Subject: Beginner's soprano ukulele

Hello,

We supply schools and gift shops, and we want our own four-string soprano ukulele for children and adult beginners. It sits at the cheap end of the market, so cost counts for a great deal. We expect to sell 50,000 a year in many printed designs on one and the same instrument. The fronts of body and head must therefore be pale and smooth, with no screw heads in them.

It is tuned G, C, E, A (392, 262, 330 and 440 Hz) with a normal soprano string length of 330 to 360 mm, twelve frets up to the edge of the body, and fretted notes within 10 cents. It takes the usual nylon set of 0.6, 0.9, 0.75 and 0.55 mm, which owners change by hand from outside. It should ring clearly and never buzz.

Beginners overtighten. Allow for 140 N from the four strings together, left on for years, and 45 N on any one. Even then the strings should clear the first fret by no more than 0.6 mm and the twelfth by no more than 3.5 mm, and the head end should not be pulled forward by more than 2 mm. A child must be able to tune it: at most 0.1 N m at a tuner with 45 N on the string. The setting must hold.

Please keep it under 500 g. It has to go into our soprano bag, 600 x 190 x 75 mm inside, and hang by its head in our forked wall hooks, which have 40 mm between the prongs. It will be used in damp rooms, outdoors and with wet hands.

Our works and regular suppliers cover woodwork, sheet metal, machining, casting, plastics, printing and finishing, and can get stock instrument hardware and fasteners.

Regards,
Product buyer

---

**What four strings do to a small instrument**

At pitch each nylon string pulls about 25 N, so a set pulls about 100 N. The brief's 140 N is the structural case, and it never goes away. Creep therefore matters more than strength.

The strings run in front of the neck and bend it forward. Near the body they lie roughly 14 mm from the middle of the neck's section, which gives 140 N x 14 mm, or about 2 N m. At the bridge they pull about 9 mm above the top's surface and try to tip the bridge with 1.3 N m. At a tuner, 45 N on a wound radius of 2.85 mm gives 128 N mm at the post.

**Wood, or moulded plastic**

A wooden body needs bent sides, braces, a fitted neck and clamping time. At 50,000 a year that means 200 finished bodies every working day, and wood also moves in damp rooms. Injection-moulded ABS repeats its fret places and takes print. Its parts join with solvent cement. It creeps, and the neck has to be designed around that.

**Back, sides and neck in one shell**

A separate neck would put a joint exactly where the 2 N m acts. If that joint slipped 0.1 mm across the 36 mm deep heel, the nut, 181 mm away, would move 0.5 mm. So back, sides, heel, neck and the rear of the head are one black shell, open to the front. Three covers close it: soundboard, fretboard and head plate.

The body is 239 mm long, 161 mm wide and 51 mm deep behind the rim. Its back wall is 2.4 mm thick and slightly domed. Neck and head bring the length to 532 mm, which leaves room in the bag.

**A hollow neck, closed at the nut**

A solid neck would be at least 13.5 mm thick. Cooling time grows with thickness squared, so it would cool about 16 times as long as a 3.4 mm wall, and the extra 60 g or so would break the mass limit. A steel rod would stiffen a hollow neck, but it adds a piece and a step. I leave it out and accept more movement.

Instead, the neck becomes a closed tube. The shell gives a 3.4 mm back and 3.2 mm rims, and the fretboard gives a 3.5 mm deck. A spine along the middle is cemented to a rib under the board. The weak place is the nut, where fretboard and head plate meet. There an 18 mm lap of the head plate runs back under the fretboard and is cemented between it and the neck's ribs. Inside the body, two gussets carry the heel's pull into the back.

In plain ABS the head end would still come forward 2.1 mm after years at 140 N, 0.1 mm too far. Shell and fretboard are therefore moulded in ABS with 10% glass, about half as stiff again and slower to creep. Even if half of the movement came from the plain pieces and stayed, 1.05 + 1.05/1.5 = 1.75 mm would remain. Glass in the shell alone would bend the neck with every change of temperature. It costs more, wears the moulds faster and adds 16 g. Soundboard and head plate stay plain, for a smooth print.

**A top that can move but not tip**

The soundboard is 2.2 mm thick. Its ribs are 1.3 mm, about 0.6 of the wall, to keep sink out of the printed face. A diagonal grid, 5.5 mm deep at its middle, resists the bridge's tipping and gets shallower toward the edges. Pairs of ribs run beside the sound hole, and across the board above and below it. The 42 mm hole has a collar that stiffens its edge.

The bridge is cemented on. Its hollow foot sees roughly 1 MPa at the rear edge from the tipping. Three screws from inside back up the cement against slow peeling. If the cement let go, each would hold about 58 N (1.3 N m over 7.5 mm to the front edge, shared by three).

**Where the notes are made**

Fret n lies 348 x (1 - 2^(-n/12)) mm from a zero fret. The saddle stands at 350 mm; the extra 2 mm makes up for the stretch of pressing a string down. The frets are moulded with the board, so no fret can be set in the wrong place by hand.

Fret crowns stand 6.6 mm above the shell's rim and the saddle 11 mm. That gives (11 - 6.6) x 174/350 = 2.19 mm at the twelfth fret and 0.25 mm at the first, before the neck bends.

The nut only spaces the strings: its slot floors lie 0.9 mm below the crowns. The head leans back 12 degrees. On a straight head the posts' eyes would stand 2.8 mm above the slot floors and lift the strings off the zero fret.

**A child's fingers against 45 N**

A plain friction peg loses at once. To hold, it must resist 128 N mm, and tightening it must overcome both the string and that friction, over 250 N mm against the 100 allowed.

A 14:1 worm tuner turns the post 26 degrees for each turn of the button and winds on 1.3 mm of string. I estimate 0.055 N m at a greased button. The lead angle is 4.9 degrees, so with good grease a string could turn the worm back with just under 4 N mm. The tuner is therefore ordered with 15 N mm of drag in its bearings.

Tuners and bushings are bought as stock units. The bushings press into the head plate, and the tuner screws go from behind into bosses of the same plate. One moulding thus places both bearings of each post, and no screw shows in front.

**What the moulds ask**

All five made pieces are ABS mouldings without side slides, drafted but for small details such as screw holes.

- **Shell:** fed at the heel's cap. The stub is cut off with a flat drill, which leaves a 6 mm spot 0.3 mm deep.
- **Tuner holes in the shell:** they follow the mould's pull, not the leaning posts, so they are 7 mm for a 5.8 mm post.
- **Soundboard and head plate:** gated on edges that the fretboard covers.
- **Fretboard:** gated behind the nut.
- **Bridge:** its knot openings run out at the foot.

Tongues and grooves taper 14 degrees a side, so a cover finds its place from 0.5 mm off.

**Closing it up**

1. Cement the bridge to the soundboard and drive its screws while the inside can be reached.
2. Cement the soundboard into the shell.
3. Cement the head plate on, then the fretboard over its lap.
4. Press in the bushings, insert the tuners from behind and screw them down.
5. Knot, thread and wind the strings. Let them settle, then tune.

**Check against the brief**

- **Cost at 50,000 a year:** not costed. The tuners are probably the largest item. Quotes for them, the moulds and the mouldings are needed before release.
- **Fronts for print:** pale, with no screw heads: met. Smoothness over ribs and bosses: to be tested.
- **String length and frets:** met, 350 mm (330 to 360 allowed) and twelve, the last 1 mm from the body's edge.
- **Notes within 10 cents:** to be tested, as mould shrinkage and finger pressure both count.
- **String set, changed by hand:** met. The 2 mm eye takes the 0.9 mm string twice, and the knots go in from the bridge's rear, outside the body. The slots suit these gauges only.
- **String clearance:** to be tested. I estimate at most 0.49 and 3.0 mm after years at 140 N: these are the figures for plain ABS throughout, and the glass should lower both.
- **Head end forward by at most 2 mm:** to be tested at 140 N, warm and cold. I estimate 1.75 mm after creep at 140 N, and 1.25 mm with a set at pitch.
- **Bridge at 140 N for years:** not shown. The creep strength of the cement at 1 MPa, and of the screws' threads at 58 N each, has to be worked out for warm ABS and tested.
- **Tuning torque and hold at 45 N:** to be tested on the bought unit, as are the knots in the bridge; 0.055 N m estimated.
- **Mass:** met, 463 g against 500 g.
- **Bag:** met, 532 x 161 x 62 mm over the saddle, in 600 x 190 x 75 mm.
- **Wall hook:** met. The neck is 35 mm wide at the nut and the head's shoulders 52.6 mm, with 40 mm between the prongs.
- **Damp, outdoors, wet hands:** ABS does not swell as wood does. Corrosion of tuners and screws, and creep and yellowing in hot sun, are to be tested. So is bowing of the soundboard: 30 degrees warmer, it grows about 0.2 mm more than the shell along the body, which could lift the bridge. That lift has to be worked out before release: 1 mm would bring the twelfth fret to its limit (3.0 + 1 x 174/350 = 3.5 mm), and beyond that the soundboard would need the shell's material.
- **Ring and buzz:** to be tested. A gap in the cemented rim would buzz.

Other trade-offs: the saddle can't be changed, the strings bend only about 15 degrees over it, the outer strings run about 2 mm from the fret ends near the nut, the gate mark on the heel stays visible, and glass in the frets may wear the strings sooner.

design.py (build123d, millimetres) builds the pieces and their assembly, and ends with product, the parts list, where each made piece names the folder of its shop programs. Its other words: bodies: what moves as one, the first standing still; joins: how the copies of a body hold; joints: a tree, each at 0 in the pose drawn; holds_by: the pair that keeps a setting, or hand, or load; couples: gears, screws, belts and cables; cables: drawn only; order: each copy with the way it comes from, and how far; show: about six seconds of the product at work; stands: false if it is held, hung or bolted down; yearly: how many are made in a year; spec: the ratings, loads, sizes and flows of such a product.

FILE: design.py
"""Soprano ukulele of moulded ABS, with bought, open worm-geared tuners.

The mouldings of body and neck share one frame: X across, Y up the neck from the twelfth fret,
Z out of the front from the shell's rim.
"""
from functools import cache
from math import acos, atan, cos, degrees, pi, radians, sin, tan

from build123d import *


# Body
BODY_TOP, BODY_FLAT = 1, 21  # the straight edge at the neck: its place and half its length
BODY_ARCS = [(41, -103), (280, -7), (32, 58), (120, -28), (60, -91)]  # radius and sweep, from neck to tail
BODY_DEPTH, BACK_R, BACK_Y, BACK_EDGE = 51, 1300, -135, 10  # domed back
WALL, RIM, DRAFT = 2.4, 3.2, 2
GROOVE_W, GROOVE_DEPTH, TONGUE_W, TONGUE_H, GAP = 1.6, 1.4, 1.2, 1.2, 0.2
LEAD_IN, RIB_DRAFT = 14, 0.6  # degrees a side, of tongues and grooves and of ribs
NECK_GROOVE, HEAD_GROOVE = (12, 178), (27, 104)

# Neck and head
NUT_Y, NUT_HALF, HEEL_HALF = 181, 17.5, 20.4
NECK_DEPTH_NUT, NECK_DEPTH_HEEL, NECK_WALL, SPINE_T = 13.5, 18.5, 3.4, 1.2
NUT_RIB_SPACING, NUT_RIB_T, NUT_RIB_L, LAP_L = 13, 1.5, 60, 18
ROUND_NUT, ROUND_HEEL = (15, 11), (18, 16)  # half axes of the neck's rounding
HEEL_Y, HEEL_R, HEEL_CAP_R, HEEL_TOP, HEEL_DEPTH, HEEL_EDGE = 4, 16, 10, 8, 36, 4
GUSSET_SPACING, GUSSET_T, GUSSET_TOP = 16, 0.9, 6
MARK_Y, MARK_D, MARK_DEPTH = 6.5, 6, 0.3  # the spot on the heel where the sprue is cut off
HEAD_TILT, HEAD_DEPTH, HEAD_EDGE = 12, 13, 3.5
THROAT_HALF, SHOULDER_HALF, SHOULDER_Y, HEAD_FLARE = 16.7, 26.3, 25, 3
CROWN_Y, PEAK_Y, CROWN_R, PEAK_R, CORNER_R = 109, 116.5, 58, 4, 2.3
HEAD_END = PEAK_Y + 5
POSTS = [(15.1, 41), (15.8, 78)]  # on the head, right side

# Soundboard and head plate
TOP_T = 2.2
HOLE_Y, HOLE_D, RING_D, RING_H, COLLAR_T, COLLAR_H = -83.5, 42, 53, 1, 1.4, 6
RIB_T, RIB_H, EDGE_RIB_H, EDGE_RIBS = 1.3, 4, 2.8, (5.5, 9.5)
LONG_RIBS, CROSS_RIBS = (29, 33), (-49, -53, -114, -118)
GRID_PITCH, GRID_H, GRID_R = 25, 5.5, 700

# Fretboard
SCALE, FRETS = 348, 12
BOARD_TOP, BOARD_EDGE, BOARD_DRAFT = 5.7, 0.5, 0.7
BOARD_RIB_T = 1.8
BOARD_END, TIP_R = [(15.2, -9), (7, -11.3), (2.8, -13.6)], 1.5  # round corner, sweep and point
NUT_L, NUT_TOP, NUT_R, NUT_FLARE = 5.5, 8.5, 2, 15
FRET_W, FRET_H, FRET_R, FRET_DRAFT, FRET_MARGIN = 1.6, 0.9, 0.6, 10, 0.7

# Bridge and strings
BRIDGE_W, BRIDGE_L, BRIDGE_Y, BRIDGE_TOP = 58.5, 15, -181.5, 9
SADDLE_W, SADDLE_T, SADDLE_Y, SADDLE_TOP = 48.5, 1.6, -176, 11
NOTCH_L, NOTCH_W = 3, 2.4
SLOT_L, SLOT_R, SLOT_PLAY = 5, 1, 0.15  # each slot is this much wider than its string
BRIDGE_WALL, KNOT_W, KNOT_H = 1.8, 4, 4
BRIDGE_SCREWS = [(k * GRID_PITCH, BRIDGE_Y) for k in (-1, 0, 1)]
NUT_SPACING, BRIDGE_SPACING = 9.7, 12.5
STRINGS = (0.6, 0.9, 0.75, 0.55)  # G, C, E, A

# Bought tuners: Z along the post from the rear of the head, the worm on the +Y side; left and right differ only in the way the worm lies
POST_D, POST_TOP, WAIST_D, WAIST_L, EYE_Z, DOME_R = 5.8, 26.5, 4.8, 4.4, 21.5, 1.8
EYE_D, EYE_SINK = 2, 3.5  # the thickest string passes twice
FLANGE_D, FLANGE_T, HUB_D, HUB_H = 13.5, 1.6, 8.8, 3.2
BUSH_D, BUSH_BORE, BUSH_L, BUSH_GRIP, POST_HOLE = 8.5, 6, 5, 0.08, 7
SHAFT_D, BUTTON_X, BUTTON_L, BUTTON_W, BUTTON_T = 4.6, 18.5, 12.5, 23, 8.5
BUTTON_R, BUTTON_CORNER, BUTTON_EDGE = 30, 3.4, 2
BUTTON_TURNS = {(-1, 1): -20, (1, 1): 95, (-1, 0): -10, (1, 0): 55}
MODULE, TEETH, SHIFT, PRESSURE, BACKLASH = 0.6, 14, 0.3, 20, 0.12
WORM_D, WORM_L, WORM_H, JOURNAL_D, JOURNAL_L = 7, 13, 5.8, 3.6, 1.5
WORM_BEVEL, SPIGOT_L, SPIGOT_AF = 1.15, 8.5, 3.2
FACE_W, WHEEL_HUB_D, SEAT_D, SEAT_AF, PLAY = 4, 7, 5, 4.2, 0.08
PLATE_T, PLATE_W, PLATE_R, PLATE_END, PLATE_SCREWS = 1.2, 10, 2.5, 3.5, (-9.5, 15.5)
EAR_R, BEND_R = 3.8, 0.8
WHEEL_SCREW_D, WHEEL_SCREW_L, WHEEL_SCREW_HEAD = 2.5, 5, 7.5  # M2.5

# Thread-forming screws
SCREW_D, BRIDGE_SCREW_L, TUNER_SCREW_L, PILOT_D, CLEAR_D, SCREW_HOLE = 2.2, 8, 13, 1.7, 2.4, 3.2
BOSS_D, BOSS_MOUTH, PAD_D, PAD_H = 4.6, 3, 6, 0.8

BRIDGE_REAR = BRIDGE_Y - BRIDGE_L / 2
LEAD = pi * MODULE
LEAD_ANGLE = degrees(atan(MODULE / WORM_D))
WORM_OD, WORM_ROOT = WORM_D + 2 * MODULE, WORM_D - 2.5 * MODULE
WHEEL_OD = MODULE * (TEETH + 2 + 2 * SHIFT)
WORM_Y, WORM_Z = (WORM_D + MODULE * TEETH) / 2 + SHIFT * MODULE, -PLATE_T - WORM_H
SEAT_Z, WHEEL_Z = -PLATE_T - PLAY, WORM_Z - FACE_W / 2
POST_END = WHEEL_Z + 0.3  # short of the wheel's face, so that the screw clamps the wheel on the post's shoulders
HEAD = Location((0, NUT_Y, 0), (-HEAD_TILT, 0, 0))
ON_FLOOR = (Align.CENTER, Align.CENTER, Align.MIN)
HANGING = (Align.CENTER, Align.CENTER, Align.MAX)


def fret_y(n):
    return SCALE * (2 ** (-n / 12) - 0.5)


def neck_half(y):
    return HEEL_HALF + (NUT_HALF - HEEL_HALF) * y / NUT_Y


def head_half(y):
    return SHOULDER_HALF + (y - SHOULDER_Y) * tan(radians(HEAD_FLARE))


def tuner_place(side, row):
    """On the rear of the head, square to its edge."""
    x, y = POSTS[row]
    return HEAD * Location((side * x, y, -HEAD_DEPTH), (0, 0, -side * HEAD_FLARE))


TUNERS = [tuner_place(*key) for key in BUTTON_TURNS]
TUNER_SCREWS = [place * Pos(0, y) for place in TUNERS for y in PLATE_SCREWS]


def body_outline(inset=0):
    with BuildSketch() as outline:
        with BuildLine():
            edge = Line((0, BODY_TOP - inset), (BODY_FLAT, BODY_TOP - inset))
            for radius, sweep in BODY_ARCS:
                edge = JernArc(edge @ 1, edge % 1, radius + (inset if sweep > 0 else -inset), sweep)
            mirror(about=Plane.YZ)
            TangentArc(edge @ 1, (-(edge @ 1).X, (edge @ 1).Y), tangent=edge % 1)
        make_face()
    return outline.face()


def ridge(plan, height, angle):
    """A tongue, groove or rib that hangs from z = 0 and narrows toward its tip."""
    with BuildPart() as bar:
        extrude(plan, amount=height, dir=(0, 0, -1))
        draft(bar.faces().filter_by(Axis.Z, reverse=True), Plane.XY, -angle)
    return bar.part


def body_ridge(inset, width, height, angle=LEAD_IN):
    """A ridge that follows the body's outline."""
    return ridge(body_outline(inset - width / 2) - body_outline(inset + width / 2), height, angle)


def edge_ridges(half, start, end, width, height):
    """Two straight ridges along the middle of the rim of neck or head."""
    with BuildSketch() as strip:
        a, b = half(start) - RIM / 2, half(end) - RIM / 2
        Polygon((a - width / 2, start), (a + width / 2, start), (b + width / 2, end), (b - width / 2, end), align=None)
    right = ridge(strip.sketch, height, LEAD_IN)
    return [right, right.mirror(Plane.YZ)]


def crown(inset=0):
    """What is cut off the head to leave its peaked end."""
    half = head_half(CROWN_Y) + 3
    with BuildSketch() as region:
        with BuildLine():
            RadiusArc((0, PEAK_Y - inset), (half, CROWN_Y - inset), -CROWN_R)
            Polyline((half, CROWN_Y - inset), (half, 2 * HEAD_END), (0, 2 * HEAD_END))
            mirror(about=Plane.YZ)
        make_face()
        fillet(region.vertices().sort_by_distance((0, PEAK_Y))[0], PEAK_R)
    return region.sketch


def in_front():
    """All that lies in front of the shell's rim."""
    far = 300
    with BuildPart() as room:
        with BuildSketch(Plane.YZ):
            Polygon((-far, 0), (NUT_Y, 0), (NUT_Y + far, -far * tan(radians(HEAD_TILT))), (NUT_Y + far, far), (-far, far), align=None)
        extrude(amount=far, both=True)
    return room.part


def neck_section(y, half, rim, depth, round_x, round_z):
    """Drafted sides, elliptic corners and a flat back; it reaches 1 past the rim."""
    slope, back = tan(radians(DRAFT)), rim - depth
    top, corner = (half + slope, rim + 1), (half - depth * slope, back)
    side, flat = (corner[0] + round_z * slope, back + round_z), (corner[0] - round_x, back)
    with BuildSketch(Plane.XZ.offset(-y)) as section:
        with BuildLine():
            Polyline((0, top[1]), top, side)
            Bezier(side, corner, flat, weights=[1, 0.707, 1])
            Line(flat, (0, back))
            mirror(about=Plane.YZ)
        make_face()
    return section.sketch


def neck_form(side=0, back=0, neck=0):
    """Neck, heel and head as one form; with the walls of side, back and neck taken off, its hollow."""
    def on_head(y):
        rim = (HEAD * Pos(0, y)).position
        edge = max(HEAD_EDGE - back, 1)
        return rim.Y, head_half(y) - side, rim.Z, (HEAD_DEPTH - back) / cos(radians(HEAD_TILT)), edge, edge

    start = BODY_TOP - RIM
    rows = [(start, neck_half(start) - side, 0, NECK_DEPTH_HEEL - neck, ROUND_HEEL[0] - side, ROUND_HEEL[1] - neck),
            (NUT_Y, NUT_HALF - side, 0, NECK_DEPTH_NUT - neck, ROUND_NUT[0] - side, ROUND_NUT[1] - neck),
            on_head(SHOULDER_Y), on_head(HEAD_END)]
    with BuildPart() as form:
        loft([neck_section(*row) for row in rows], ruled=True)
        extrude(HEAD * crown(side), amount=2 * HEAD_DEPTH, both=True, mode=Mode.SUBTRACT)
        if not side:
            ends = [f for f in form.faces().filter_by(GeomType.CYLINDER) if f.center().Y > NUT_Y + CROWN_Y - 10]
            rounded = [e for f in ends for e in f.edges() if sum(e in g.edges() for g in ends) == 1]
            fillet([e for e in rounded if (HEAD.inverse() * Pos(e.center())).position.Z < 0], CORNER_R)
        with BuildPart() as heel:
            with Locations((0, HEEL_Y, -HEEL_TOP)):
                Cone(HEEL_CAP_R - back, HEEL_R - back, HEEL_DEPTH - HEEL_TOP - back, align=HANGING, rotation=(0, 0, -90))
            fillet(heel.faces().sort_by(Axis.Z)[0].edges(), HEEL_EDGE - back)
            split(bisect_by=Plane.XZ.offset(-start - 0.2), keep=Keep.BOTTOM)
        fillet(form.faces().filter_by(GeomType.CONE).sort_by(Axis.Y)[0].edges().filter_by(GeomType.BSPLINE), HEEL_EDGE)
    return form.part


def body_form(side=0, back=0, angle=DRAFT):
    with BuildPart() as form:
        extrude(body_outline(side), amount=-BODY_DEPTH - 1)
        draft(form.faces().filter_by(Axis.Z, reverse=True), Plane.XY, -angle)
        with Locations((0, BACK_Y, BACK_R - BODY_DEPTH)):
            Sphere(BACK_R - back, rotation=(90, 0, 0), mode=Mode.INTERSECT)
        fillet(form.faces().filter_by(GeomType.SPHERE).edges(), BACK_EDGE - back)
    return form.part


@cache
def shell_moulding():
    with BuildPart() as hollow:
        add(neck_form(RIM, WALL, NECK_WALL))
        split(bisect_by=Plane((0, BODY_TOP, 0), z_dir=(0, 1, tan(radians(RIB_DRAFT)))))
        with BuildSketch(Plane.XY.offset(2)):  # spine, and two ribs under the lap of fretboard and head plate
            with Locations((0, NUT_Y)):
                Rectangle(SPINE_T, 3 * NUT_Y)
                with GridLocations(NUT_RIB_SPACING, 0, 2, 1):
                    Rectangle(NUT_RIB_T, NUT_RIB_L)
        extrude(amount=-HEEL_DEPTH - 5, taper=-RIB_DRAFT, mode=Mode.SUBTRACT)
    with BuildPart() as gussets:  # inside the body, they carry the heel's pull into the back
        with BuildSketch(Plane.XY.offset(-GUSSET_TOP)):
            with GridLocations(GUSSET_SPACING, 0, 2, 1):
                Rectangle(GUSSET_T, 3 * BODY_DEPTH)
        extrude(amount=-BODY_DEPTH, taper=-RIB_DRAFT)
        split(bisect_by=Plane((0, -GUSSET_TOP, -GUSSET_TOP), z_dir=(0, 1, -1)))
    with BuildPart() as shell:
        add(neck_form())
        add(body_form())
        add(in_front(), mode=Mode.SUBTRACT)
        add(body_form(RIM, WALL, DRAFT / 2) - gussets.part, mode=Mode.SUBTRACT)
        add(hollow.part, mode=Mode.SUBTRACT)
        for places, d in ((TUNERS, POST_HOLE), (TUNER_SCREWS, SCREW_HOLE)):  # room for posts and screws, cored along the pull
            with Locations(*[(place * Pos(0, 0, WALL / 2)).position for place in places]):
                Cone(d / 2, d / 2 + 0.1, 2 * WALL, mode=Mode.SUBTRACT)
        add(body_ridge(RIM / 2, GROOVE_W, GROOVE_DEPTH), mode=Mode.SUBTRACT)
        add(edge_ridges(neck_half, *NECK_GROOVE, GROOVE_W, GROOVE_DEPTH), mode=Mode.SUBTRACT)
        with Locations(HEAD):
            add(edge_ridges(head_half, *HEAD_GROOVE, GROOVE_W, GROOVE_DEPTH), mode=Mode.SUBTRACT)
    return shell.part


@cache
def make_shell():
    with BuildPart() as shell:
        add(shell_moulding())
        with Locations((0, MARK_Y, -HEEL_DEPTH)):
            Cylinder(MARK_D / 2, 2 * MARK_DEPTH, mode=Mode.SUBTRACT)
    return shell.part


def rib(length, height):
    """A drafted rib along X that hangs from z = 0."""
    root, tip = RIB_T / 2, RIB_T / 2 - height * tan(radians(RIB_DRAFT))
    with BuildPart() as bar:
        with BuildSketch(Plane.YZ):
            Polygon((-root, 0), (-tip, -height), (tip, -height), (root, 0), align=None)
        extrude(amount=length / 2, both=True)
    return bar.part


@cache
def make_soundboard():
    with BuildPart() as grid:
        with Locations(*[Location(((k + 0.5) * GRID_PITCH, BRIDGE_Y), turn) for k in range(-4, 4) for turn in (45, -45)]):
            add(rib(200, GRID_H + 1))
        with Locations((0, BRIDGE_Y + GRID_PITCH / 2, GRID_R - GRID_H)):
            Sphere(GRID_R, rotation=(90, 0, 0), mode=Mode.INTERSECT)
        split(bisect_by=Plane.XZ.offset(-CROSS_RIBS[-1]))
    with BuildPart() as bracing:
        with Locations(*[Location((side * x, CROSS_RIBS[-1] / 2), 90) for x in LONG_RIBS for side in (-1, 1)]):
            add(rib(-CROSS_RIBS[-1], RIB_H))
        with Locations(*[(0, y) for y in CROSS_RIBS]):
            add(rib(200, RIB_H))
        add(grid.part)
        extrude(body_outline(EDGE_RIBS[-1]), amount=-2 * GRID_H, mode=Mode.INTERSECT)
    with BuildPart() as top:
        extrude(body_outline(), amount=TOP_T)
        draft(top.faces().filter_by(Axis.Z, reverse=True), Plane.XY, DRAFT)
        fillet(top.faces().sort_by(Axis.Z)[-1].edges(), 0.6)
        add(body_ridge(RIM / 2, TONGUE_W, TONGUE_H))
        for inset in EDGE_RIBS:
            add(body_ridge(inset, RIB_T, EDGE_RIB_H, DRAFT))
        add(bracing.part)
        with Locations((0, HOLE_Y)):
            Cylinder(HOLE_D / 2 + 0.5, 3 * TOP_T, mode=Mode.SUBTRACT)
        r, high = HOLE_D / 2, TOP_T + RING_H
        with BuildSketch(Plane.XZ.offset(-HOLE_Y)) as ring:  # raised ring and collar of the sound hole
            Polygon((r + 0.1, high), (r, 0), (r + 0.1, -COLLAR_H), (r + COLLAR_T - 0.1, -COLLAR_H), (r + COLLAR_T, 0),
                    (RING_D / 2, 0), (RING_D / 2, TOP_T), (RING_D / 2 - RING_H, high), align=None)
            fillet(ring.vertices().group_by(Axis.Y)[-1], 0.8)
        revolve(axis=Axis((0, HOLE_Y, 0), (0, 0, 1)))
        with Locations(*BRIDGE_SCREWS):  # pads for the bridge's screws
            Cylinder(PAD_D / 2, PAD_H, align=HANGING)
            Cylinder(CLEAR_D / 2, 3 * TOP_T, mode=Mode.SUBTRACT)
    return top.part


def string_xs(spacing):
    return [(k - 1.5) * spacing for k in range(4)]


def board_relief():
    """What is hollow under the fretboard: the step where its end lies on the soundboard, and a channel between two rails."""
    with BuildPart() as relief:
        with BuildSketch():
            far = 100
            end = NUT_Y + far
            Polygon(*[(side * (neck_half(y) - RIM), y) for side, y in ((1, 0), (1, end), (-1, end), (-1, 0))], align=None)
            with Locations((0, BODY_TOP + GAP)):
                Rectangle(far, far, align=(Align.CENTER, Align.MAX))
        extrude(amount=TOP_T, taper=DRAFT + 1)
    return relief.part


@cache
def make_fretboard():
    """Nut and frets are moulded with the board."""
    with BuildSketch() as plan:
        with BuildLine():
            edge = Polyline((0, NUT_Y), (NUT_HALF, NUT_Y), (neck_half(0), 0))
            for point in BOARD_END:
                edge = TangentArc(edge @ 1, point, tangent=edge % 1)
            Line(edge @ 1, edge @ 1 - (edge % 1) * ((edge @ 1).X / (edge % 1).X))
            mirror(about=Plane.YZ)
        make_face()
        fillet(plan.vertices().sort_by(Axis.Y)[0], TIP_R)
    with BuildPart() as board:
        extrude(plan.sketch, amount=BOARD_TOP)
        draft(board.faces().filter_by(Axis.Z, reverse=True), Plane.XY, BOARD_DRAFT)
        fillet([e for e in board.faces().sort_by(Axis.Z)[-1].edges() if e.center().Y < NUT_Y - 1], BOARD_EDGE)
        with BuildPart() as nut:
            with BuildSketch():
                with Locations((0, NUT_Y - NUT_L / 2)):
                    Rectangle(2 * NUT_HALF, NUT_L)
            extrude(amount=NUT_TOP, taper=BOARD_DRAFT)
            fillet(nut.faces().sort_by(Axis.Z)[-1].edges(), NUT_R)
            for x, d in zip(string_xs(NUT_SPACING), STRINGS):  # flared slots, as wide at the floor as their strings
                with BuildSketch(Plane.XY.offset(BOARD_TOP)):
                    with Locations((x, NUT_Y)):
                        Rectangle(d, 3 * NUT_L)
                extrude(amount=NUT_TOP - BOARD_TOP, taper=-NUT_FLARE, mode=Mode.SUBTRACT)
        for y in map(fret_y, range(FRETS + 1)):
            with BuildPart() as fret:
                with BuildSketch(Plane.XY.offset(BOARD_TOP)):
                    with Locations((0, y)):
                        SlotOverall(2 * (neck_half(y) - FRET_MARGIN), FRET_W)
                extrude(amount=FRET_H, taper=FRET_DRAFT)
                fillet(fret.faces().sort_by(Axis.Z)[-1].edges(), FRET_R)
        add(board_relief(), mode=Mode.SUBTRACT)
        with BuildSketch():  # cored nut
            with Locations((0, NUT_Y - NUT_L / 2 - 0.1)):
                Rectangle(2 * (NUT_HALF - RIM - 0.5), 1.6)
        extrude(amount=BOARD_TOP - 1.2, taper=DRAFT, mode=Mode.SUBTRACT)
        with BuildSketch(Plane.XY.offset(TOP_T)):  # a rib that is cemented on the neck's spine
            with Locations((0, BODY_TOP + WALL)):
                Rectangle(BOARD_RIB_T, NUT_Y - LAP_L - BODY_TOP - 2 * WALL, align=(Align.CENTER, Align.MIN))
        extrude(amount=-TOP_T, taper=DRAFT)
        add(edge_ridges(neck_half, NECK_GROOVE[0] + 2 * GAP, NECK_GROOVE[1] - 2 * GAP, TONGUE_W, TONGUE_H))
    return board.part


@cache
def make_head_plate():
    with BuildPart() as plate:
        with BuildSketch() as outline:
            right = [(THROAT_HALF, GAP), (SHOULDER_HALF, SHOULDER_Y), (head_half(HEAD_END), HEAD_END)]
            Polygon(*right, *[(-x, y) for x, y in right[::-1]], align=None)
            add(crown(), mode=Mode.SUBTRACT)
            fillet(outline.vertices().filter_by_position(Axis.Y, CROWN_Y - 1, CROWN_Y + 1), CORNER_R)
        extrude(amount=TOP_T, taper=DRAFT)
        fillet(plate.faces().sort_by(Axis.Z)[-1].edges(), 0.5)
        with BuildPart() as lap:  # cemented between the fretboard and the neck's ribs, it closes the neck at the nut
            with BuildSketch(Plane.YZ):
                drop = LAP_L * tan(radians(HEAD_TILT))
                Polygon((1, 0), (1, TOP_T), (0, TOP_T), (0.05 - LAP_L, TOP_T - drop), (-LAP_L, -drop), (0, 0), align=None)
            extrude(amount=NUT_HALF - RIM - 2 * GAP, both=True)
            draft(lap.faces().filter_by(Axis.X), Plane.XY, DRAFT)
        add(edge_ridges(head_half, HEAD_GROOVE[0] + GAP / 2, HEAD_GROOVE[1] - GAP / 2, TONGUE_W, TONGUE_H))
        with Locations(*[(side * x, y) for x, y in POSTS for side in (-1, 1)]):
            Cone(BUSH_D / 2 + 1.3, BUSH_D / 2 + 1.4, BUSH_L - TOP_T, align=HANGING)  # collars
            Cylinder((BUSH_D - BUSH_GRIP) / 2, 2 * BUSH_L, mode=Mode.SUBTRACT)
        fillet(plate.edges().filter_by(GeomType.CIRCLE).filter_by_position(Axis.Z, -0.01, 0.01).filter_by(lambda e: e.is_closed and e.radius > BUSH_D / 2 + 1), 0.6)
        # The tuners' screws pass through the shell and draw it against these cored bosses
        with Locations(*[HEAD.inverse() * place * Pos(0, 0, WALL) for place in TUNER_SCREWS]):
            Cone(BOSS_D / 2 - 0.1, BOSS_D / 2, HEAD_DEPTH - WALL, align=ON_FLOOR)
            Cone(PILOT_D / 2 + 0.05, PILOT_D / 2 - 0.05, HEAD_DEPTH - WALL, align=ON_FLOOR, mode=Mode.SUBTRACT)
            Cone(CLEAR_D / 2, CLEAR_D / 2 - 0.05, BOSS_MOUTH, align=ON_FLOOR, mode=Mode.SUBTRACT)
    return plate.part

def knot_pockets():
    """A pocket under the bridge for each string's knot, which goes in from the rear."""
    with BuildPart() as pockets:
        with BuildSketch(Plane.XY.offset(TOP_T)):
            with Locations((0, BRIDGE_Y)):
                RectangleRounded(BRIDGE_W - 2 * BRIDGE_WALL, BRIDGE_L - 2 * BRIDGE_WALL, 0.6)
                with GridLocations(BRIDGE_SPACING, 0, 3, 1):  # ribs between the strings
                    Rectangle(RIB_T, BRIDGE_L, mode=Mode.SUBTRACT)
                Circle(BOSS_D / 2, mode=Mode.SUBTRACT)
                with GridLocations(BRIDGE_W, 0, 2, 1):  # screw bosses at the end walls
                    SlotCenterToCenter(BRIDGE_W - 2 * GRID_PITCH, BOSS_D, mode=Mode.SUBTRACT)
        extrude(amount=BRIDGE_TOP - TOP_T - BRIDGE_WALL, taper=1)
        with BuildSketch(Plane.XY.offset(TOP_T)):
            with Locations(*[(x, BRIDGE_REAR) for x in string_xs(BRIDGE_SPACING)]):
                Rectangle(KNOT_W, 4 * BRIDGE_WALL)
        extrude(amount=KNOT_H, taper=1)
    return pockets.part


@cache
def make_bridge():
    high = BRIDGE_TOP - TOP_T
    with BuildPart() as bridge:
        with BuildSketch(Plane.XY.offset(TOP_T)):
            with Locations((0, BRIDGE_Y)):
                RectangleRounded(BRIDGE_W, BRIDGE_L, 1.2)
        extrude(amount=high, taper=1)
        fillet(bridge.faces().sort_by(Axis.Z)[-1].edges(), 0.7)
        with BuildSketch(Plane.XY.offset(BRIDGE_TOP)):
            with Locations((0, SADDLE_Y)):
                SlotOverall(SADDLE_W, SADDLE_T)
        extrude(amount=SADDLE_TOP - BRIDGE_TOP, taper=DRAFT)
        fillet(bridge.faces().sort_by(Axis.Z)[-1].edges(), 0.6)
        add(knot_pockets(), mode=Mode.SUBTRACT)
        with BuildSketch(Plane.XY.offset(TOP_T + KNOT_H - 0.5)):  # each notch leads into a slot that the string's knot can't pass
            for x, d in zip(string_xs(BRIDGE_SPACING), STRINGS):
                with Locations((x, BRIDGE_REAR)):
                    SlotOverall(2 * NOTCH_L, NOTCH_W, rotation=90)
                    Rectangle(d + SLOT_PLAY, 2 * SLOT_L)
        extrude(amount=high, mode=Mode.SUBTRACT)
        slot_ends = bridge.edges().filter_by(Axis.X).filter_by_position(Axis.Y, BRIDGE_REAR + SLOT_L - 0.01, BRIDGE_REAR + SLOT_L + 0.01)
        fillet(slot_ends.group_by(Axis.Z)[-1], SLOT_R)  # the strings bend over these
        with Locations(*[(x, y, TOP_T) for x, y in BRIDGE_SCREWS]):
            Cylinder(PILOT_D / 2, BRIDGE_SCREW_L - TOP_T - PAD_H + 0.6, align=ON_FLOOR, mode=Mode.SUBTRACT)
    return bridge.part


@cache
def make_bushing():
    with BuildPart() as bushing:
        with BuildSketch(Plane.XZ) as section:
            bore, shank = BUSH_BORE / 2, BUSH_D / 2
            Polygon((bore, -BUSH_L), (shank - 0.3, -BUSH_L), (shank, 0.5 - BUSH_L), (shank, 0), (FLANGE_D / 2, 0), (FLANGE_D / 2 - 0.1, FLANGE_T),
                    (HUB_D / 2 + 0.1, FLANGE_T), (HUB_D / 2, HUB_H), (bore, HUB_H), align=None)
            fillet(section.vertices().filter_by_position(Axis.Y, FLANGE_T, HUB_H).filter_by_position(Axis.X, bore + 0.5, FLANGE_D), 0.7)
        revolve(axis=Axis.Z)
    return bushing.part


@cache
def make_tuner_plate():
    """Two ears carry the worm and take its thrust."""
    inside, top = (WORM_L + PLAY) / 2, WORM_Z - 2 * EAR_R
    with BuildPart() as plate:
        with BuildSketch(Plane.XZ.offset(-WORM_Y)):
            with Locations((0, top)):
                RectangleRounded(2 * (inside + PLATE_T), -2 * top, BEND_R + PLATE_T)
                RectangleRounded(2 * inside, -2 * (top + PLATE_T), BEND_R, mode=Mode.SUBTRACT)
        extrude(amount=2 * EAR_R, both=True)
        with BuildSketch(Plane.YZ):
            with Locations((WORM_Y, 0)):
                SlotCenterToCenter(-2 * WORM_Z, 2 * EAR_R, rotation=90)
            with Locations((WORM_Y, WORM_Z)):
                Circle((JOURNAL_D + PLAY) / 2, mode=Mode.SUBTRACT)
        extrude(amount=WORM_L, both=True, mode=Mode.INTERSECT)
        with BuildSketch():
            with Locations((0, sum(PLATE_SCREWS) / 2)):
                RectangleRounded(PLATE_W, PLATE_SCREWS[1] - PLATE_SCREWS[0] + 2 * PLATE_END, PLATE_R)
            Circle((SEAT_D + PLAY) / 2, mode=Mode.SUBTRACT)
            with Locations(*[(0, y) for y in PLATE_SCREWS]):
                Circle(CLEAR_D / 2, mode=Mode.SUBTRACT)
        extrude(amount=-PLATE_T)
    return plate.part


def double_d(d, across):
    with BuildSketch() as shape:
        Circle(d / 2)
        Rectangle(2 * d, across, mode=Mode.INTERSECT)
    return shape.face()


def gap_width(d):
    """Width of the worm's groove at a diameter."""
    return LEAD / 2 + BACKLASH + (d - WORM_D) * tan(radians(PRESSURE))


@cache
def make_worm():
    """Along Z from the middle of the thread, the button's end at +Z."""
    end, tip = WORM_L / 2, BUTTON_X + SPIGOT_L
    with BuildPart() as groove:
        with BuildLine():
            Helix(LEAD, LEAD, WORM_D / 2)
        with BuildSketch(Plane.XZ):
            Polygon(*[(d / 2, side * gap_width(d) / 2) for d, side in ((WORM_ROOT, -1), (WORM_OD + 0.2, -1), (WORM_OD + 0.2, 1), (WORM_ROOT, 1))], align=None)
        sweep(is_frenet=True)
    with BuildPart() as worm:
        with BuildSketch(Plane.XZ):
            r, j, s, far = WORM_OD / 2, JOURNAL_D / 2, SHAFT_D / 2, -end - JOURNAL_L - 0.4
            Polygon((0, far), (j - 0.4, far), (j, far + 0.4), (j, -end), (r - WORM_BEVEL, -end), (r, WORM_BEVEL - end), (r, end - WORM_BEVEL),
                    (r - WORM_BEVEL, end), (j, end), (j, end + JOURNAL_L), (s, end + JOURNAL_L), (s, tip), (0, tip), align=None)
        revolve(axis=Axis.Z)
        for k in range(-4, 4):
            add(Pos(0, 0, k * LEAD) * groove.part, mode=Mode.SUBTRACT)
        with Locations(*[(0, side * (SPIGOT_AF / 2 + 1), BUTTON_X) for side in (-1, 1)]):  # the button is moulded on over two flats
            Box(SHAFT_D, 2, SPIGOT_L, align=ON_FLOOR, mode=Mode.SUBTRACT)
    return worm.part


@cache
def make_button():
    """In the worm's frame."""
    middle = Plane.XY.offset(BUTTON_X + BUTTON_L / 2)
    with BuildPart() as button:
        with BuildSketch(middle):
            RectangleRounded(BUTTON_W, BUTTON_T, BUTTON_CORNER)
        extrude(amount=BUTTON_L / 2 + 1, both=True, taper=1)
        for side in (-1, 1):
            with Locations(middle.origin + (0, 0, side * (BUTTON_R - BUTTON_L / 2))):
                Cylinder(BUTTON_R, 2 * BUTTON_T, rotation=(90, 0, 0), mode=Mode.INTERSECT)
        fillet([e for f in button.faces().sort_by(SortBy.AREA)[-2:] for e in f.edges()], BUTTON_EDGE)
        extrude(Pos(0, 0, BUTTON_X) * double_d(SHAFT_D, SPIGOT_AF), amount=SPIGOT_L, mode=Mode.SUBTRACT)
    return button.part


def wheel_outline():
    """Involute teeth, the first on +X."""
    pitch, angle = MODULE * TEETH / 2, radians(PRESSURE)
    base, root, tip = pitch * cos(angle), pitch - (1.25 - SHIFT) * MODULE, WHEEL_OD / 2
    involute = lambda a: tan(a) - a
    half = lambda r: (pi / 2 + 2 * SHIFT * tan(angle)) / TEETH + involute(angle) - involute(acos(base / r))
    polar = lambda r, a: (r * cos(a), r * sin(a))
    flank = [(root, half(base) + 0.04)] + [(r, half(r)) for r in (base + (tip - base) * k / 4 for k in range(5))]
    with BuildSketch() as outline:
        with BuildLine():
            for a in (2 * pi * k / TEETH for k in range(TEETH)):
                rise, fall = (Spline([polar(r, a + side * b) for r, b in flank]) for side in (-1, 1))
                RadiusArc(rise @ 1, fall @ 1, -tip)
                RadiusArc(fall @ 0, polar(root, a + 2 * pi / TEETH - flank[0][1]), -root)
        make_face()
    return outline.face()


@cache
def make_wheel():
    twist = degrees(FACE_W * tan(radians(LEAD_ANGLE)) / (MODULE * TEETH / 2))
    with BuildPart() as wheel:
        add(Solid.extrude_linear_with_rotation(Location((0, 0, WHEEL_Z), -twist / 2) * wheel_outline(), (0, 0, 0), (0, 0, FACE_W), twist))
        with Locations((0, 0, SEAT_Z)):
            Cylinder(WHEEL_HUB_D / 2, SEAT_Z - WORM_Z, align=HANGING)
        extrude(double_d(SEAT_D, SEAT_AF), amount=-2 * WHEEL_Z, both=True, mode=Mode.SUBTRACT)
    return wheel.part


@cache
def make_post():
    r, seat = POST_D / 2, SEAT_D / 2
    with BuildPart() as post:
        with BuildSketch(Plane.XZ):
            with BuildLine():
                Polyline((r, EYE_Z - WAIST_L / 2), (r, 0), (seat, 0), (seat, POST_END), (0, POST_END), (0, POST_TOP), (r - DOME_R, POST_TOP))
                RadiusArc((r - DOME_R, POST_TOP), (r, POST_TOP - DOME_R), DOME_R)
                Line((r, POST_TOP - DOME_R), (r, EYE_Z + WAIST_L / 2))
                ThreePointArc((r, EYE_Z + WAIST_L / 2), (WAIST_D / 2, EYE_Z), (r, EYE_Z - WAIST_L / 2))
            make_face()
        revolve(axis=Axis.Z)
        with Locations(*[(0, side * (SEAT_AF / 2 + 1), SEAT_Z) for side in (-1, 1)]):  # flats for the wheel
            Box(SEAT_D, 2, -POST_END, align=HANGING, mode=Mode.SUBTRACT)
        with Locations((0, 0, POST_END)):
            Cylinder(WHEEL_SCREW_D / 2, WHEEL_SCREW_L + 1, align=ON_FLOOR, mode=Mode.SUBTRACT)
        with Locations(*[Location((side * r, 0, EYE_Z), (0, side * 90, 0)) for side in (-1, 1)]):  # the string's eye
            CounterSinkHole(EYE_D / 2, EYE_SINK / 2, r, 90)
    return post.part


def pan_screw(d, length, head_d, head_h, point):
    with BuildPart() as screw:
        Cylinder(head_d / 2, head_h, align=ON_FLOOR)
        fillet(screw.faces().sort_by(Axis.Z)[-1].edges(), head_h / 2)
        Cylinder(d / 2, length - point, align=HANGING)
        with Locations((0, 0, -length)):
            Cone(max(d / 2 - point, 0.2), d / 2, point, align=ON_FLOOR)
        with Locations((0, 0, head_h)):  # cross recess
            Box(d, 0.5, head_h / 2, align=HANGING, mode=Mode.SUBTRACT)
            Box(0.5, d, head_h / 2, align=HANGING, mode=Mode.SUBTRACT)
    return screw.part


def make_tapping_screw(length):
    return pan_screw(SCREW_D, length, 4.2, 1.8, 1.8)


def make_wheel_screw():
    return pan_screw(WHEEL_SCREW_D, WHEEL_SCREW_L, WHEEL_SCREW_HEAD, 1.6, 0.3)


HUNG = Location((0, 0, -body_outline().bounding_box().min.Y), (90, 0, 0))
FLIP = Rot(180, 0, 0)
MOUNTS = [HUNG * place for place in TUNERS]
WORMS = [place * Plane((0, WORM_Y, WORM_Z), x_dir=(0, -1, 0), z_dir=(side, 0, 0)).location * Rot(0, 0, turn)
         for place, ((side, _), turn) in zip(MOUNTS, BUTTON_TURNS.items())]
WHEELS = [place * Rot(0, 0, 90 + side * turn / TEETH) for place, ((side, _), turn) in zip(MOUNTS, BUTTON_TURNS.items())]

if __name__ == "__main__":
    bridge_screw, tuner_screw = make_tapping_screw(BRIDGE_SCREW_L), make_tapping_screw(TUNER_SCREW_L)
    wheel_screw = make_wheel_screw()
    assembly = Compound(children=[
        HUNG * make_shell(),  # Shell-1
        HUNG * make_soundboard(),  # Soundboard-1
        HUNG * make_bridge(),  # Bridge-1
        *[HUNG * Pos(x, y, -PAD_H) * FLIP * bridge_screw for x, y in BRIDGE_SCREWS],  # Bridge screw
        HUNG * make_fretboard(),  # Fretboard-1
        HUNG * HEAD * make_head_plate(),  # Head plate-1
        *[place * Pos(0, 0, HEAD_DEPTH + TOP_T) * make_bushing() for place in MOUNTS],  # Bushing
        *[place * make_tuner_plate() for place in MOUNTS],  # Tuner plate
        *[place * make_worm() for place in WORMS],  # Worm
        *[place * make_button() for place in WORMS],  # Button
        *[place * make_wheel() for place in WHEELS],  # Worm wheel
        *[place * make_post() for place in WHEELS],  # Post
        *[place * Pos(0, 0, WHEEL_Z) * FLIP * wheel_screw for place in WHEELS],  # Wheel screw
        *[HUNG * place * Pos(0, 0, -PLATE_T) * FLIP * tuner_screw for place in TUNER_SCREWS],  # Tuner screw
    ])


def spot(place, *point):
    return list((place * Pos(*point)).position) if point else list(place.position)


def way(place, *direction):
    return list(((place * Pos(*direction)).position - place.position).normalized())


def string(k):
    """From the knot in the bridge over saddle, zero fret and nut, twice round the post and into its eye."""
    d, side, row = STRINGS[k], (-1, -1, 1, 1)[k], (0, 1, 1, 0)[k]
    n = list(BUTTON_TURNS).index((side, row))
    at_bridge, at_nut, slot_end = string_xs(BRIDGE_SPACING)[k], string_xs(NUT_SPACING)[k], BRIDGE_REAR + SLOT_L
    wound = lambda drop: (WAIST_D + d) / 2 + (POST_D - WAIST_D) / 2 * (2 * drop / WAIST_L) ** 2
    knot = Pos(at_bridge, slot_end - d / 2, BRIDGE_TOP - BRIDGE_WALL - d / 2)
    loops = [HUNG * knot * Rot(0, 0, 90 * q) * Pos(d, 0, (q - 5) * d / 4) for q in range(6)]
    through = [["frame", spot(place), way(place, 0, 1, 0)] for place in loops]
    run = [Vector(spot(HUNG, *p)) for p in (
        tuple(knot.position), (at_bridge, slot_end - d / 2, BRIDGE_TOP + d / 4), (at_bridge, SADDLE_Y, SADDLE_TOP + d / 2),
        (at_nut, fret_y(0), BOARD_TOP + FRET_H + d / 2), (at_nut, NUT_Y, BOARD_TOP + d / 2))]
    run.append(Vector(spot(MOUNTS[n], -side * wound(2 * d), 0, EYE_Z - 2 * d)))
    for a, b in zip(run, run[1:]):
        along = (b - a).normalized()
        through += [["frame", list(p), list(along)] for p in (a + along * 0.4, b - along * 0.4)]
    for q in range(1, 9):
        turn, drop = MOUNTS[n] * Rot(0, 0, -side * 90 * q), (8 - q) * d / 4
        through.append(["frame" if q < 5 else f"post {n + 1}", spot(turn, -side * wound(drop), 0, EYE_Z - drop), way(turn, 0, 1, 0)])
    through += [[f"post {n + 1}", spot(WHEELS[n], x, 0, EYE_Z), way(WHEELS[n], -1, 0, 0)] for x in (WAIST_D / 2, -POST_D)]
    return {"d": d, "finish": "#eeeae0 plastic", "through": through}


FOUR, FRONT, BEHIND = (1, 2, 3, 4), [0, -1, 0], [0, 1, 0]
HEAD_FRONT, HEAD_REAR = way(HUNG * HEAD, 0, 0, 1), way(HUNG * HEAD, 0, 0, -1)
BLACK, WHITE, CREAM = "#161616 plastic", "#ebe2dc plastic", "#e8d9a0 plastic"
TUNER = "ukulele tuning machine 14:1, open gear, greased, worm drag 15 N mm, post 5.8 with eye 2, left or right"
TUNER_PARTS = {"Tuner plate": ("steel", "nickel"), "Worm": ("steel", "nickel"), "Button": ("ABS", CREAM),
               "Worm wheel": ("brass", "brass"), "Post": ("steel", "nickel"), "Wheel screw": ("steel", "nickel")}
PULL, MOST_PULL = 140, 45  # rated newtons, of the four strings together and of one; at pitch each pulls about 25

product = {
    "name": "Soprano ukulele",
    "yearly": 50000,
    "pieces": {
        "Shell": {"folder": "shell", "material": "ABS GF10", "finish": BLACK},
        "Soundboard": {"folder": "soundboard", "material": "ABS", "finish": WHITE},
        "Bridge": {"folder": "bridge", "material": "ABS", "finish": BLACK},
        "Fretboard": {"folder": "fretboard", "material": "ABS GF10", "finish": BLACK},
        "Head plate": {"folder": "head_plate", "material": "ABS", "finish": WHITE},
        "Bushing": {"bought": "flanged bushing 8.5 x 6, as sold with the tuners", "material": "ABS", "finish": CREAM},
        **{name: {"bought": TUNER, "material": material, "finish": finish} for name, (material, finish) in TUNER_PARTS.items()},
        "Tuner screw": {"bought": f"TAPPING {SCREW_D}x{TUNER_SCREW_L}"},
        "Bridge screw": {"bought": f"TAPPING {SCREW_D}x{BRIDGE_SCREW_L}"},
    },
    "bodies": {
        "frame": ["Shell-1"],
        **{f"button {n}": [f"Worm-{n}", f"Button-{n}"] for n in FOUR},
        **{f"post {n}": [f"Post-{n}", f"Worm wheel-{n}", f"Wheel screw-{n}"] for n in FOUR},
    },
    "joins": [
        *[[cover, "Shell-1", "glue"] for cover in ("Soundboard-1", "Fretboard-1", "Head plate-1")],  # solvent cement, as wherever ABS meets ABS
        ["Fretboard-1", "Soundboard-1", "glue"],
        ["Fretboard-1", "Head plate-1", "glue"],
        ["Bridge-1", "Soundboard-1", "glue"],
        *[[f"Bushing-{n}", "Head plate-1", "press"] for n in FOUR],
    ],
    "joints": [
        *[{"name": f"button {n}", "type": "hinge", "on": "frame", "moves": f"button {n}", "at": spot(place), "axis": way(place, 0, 0, 1),
           "holds_by": [f"Worm-{n}", f"Tuner plate-{n}"]} for n, place in zip(FOUR, WORMS)],
        *[{"name": f"post {n}", "type": "hinge", "on": "frame", "moves": f"post {n}", "at": spot(place), "axis": way(place, 0, 0, 1)} for n, place in zip(FOUR, WHEELS)],
    ],
    # The worms' lead angle of 4.9 degrees and their drag in the ears keep the tuning.
    "couples": [{"follows": f"post {n}", "drive": f"button {n}", "ratio": side / TEETH, "between": [f"Worm wheel-{n}", f"Worm-{n}"]} for n, (side, _) in zip(FOUR, BUTTON_TURNS)],
    "cables": [string(k) for k in range(4)],  # nylon, put on last; a post that turns winds its string on and stretches it
    "order": [
        {"put": ["Shell-1"]},
        {"group": "top", "steps": [
            {"put": ["Soundboard-1"]},
            {"put": ["Bridge-1"], "from": FRONT, "travel": 15},
            {"put": [f"Bridge screw-{n}" for n in (1, 2, 3)], "from": BEHIND, "travel": 15}]},
        {"put": ["@top"], "from": FRONT, "travel": 30},
        {"put": ["Head plate-1"], "from": HEAD_FRONT, "travel": 20},
        {"put": ["Fretboard-1"], "from": FRONT, "travel": 30},
        {"put": [f"Bushing-{n}" for n in FOUR], "from": HEAD_FRONT, "travel": 15},
        *[{"put": [f"{name}-{n}" for name in TUNER_PARTS], "from": HEAD_REAR, "travel": 35} for n in FOUR],
        {"put": [f"Tuner screw-{n}" for n in range(1, 9)], "from": HEAD_REAR, "travel": 20},
    ],
    "show": [{"move": {f"button {n}": 720}, "seconds": 1.5} for n in (3, 1, 2, 4)],
    "stands": False,  # it is held to play
    "spec": {
        "size": [161, None, 532],
        "grams": 463,
        "work": [{"drive": f"button {n}", "by": "finger", "out": f"post {n}", "travel": 360 / TEETH, "newtons": MOST_PULL * (WAIST_D + max(STRINGS)) / 2} for n in FOUR],
        "loads": [{"on": "Bridge-1", "newtons": PULL, "way": [0, 0, 1], "at": spot(HUNG, 0, SADDLE_Y, SADDLE_TOP)},
                  *[{"on": f"Post-{n}", "newtons": MOST_PULL, "way": way(place, 0, -1, 0), "at": spot(place, 0, 0, EYE_Z)} for n, place in zip(FOUR, MOUNTS)]],
    },
}
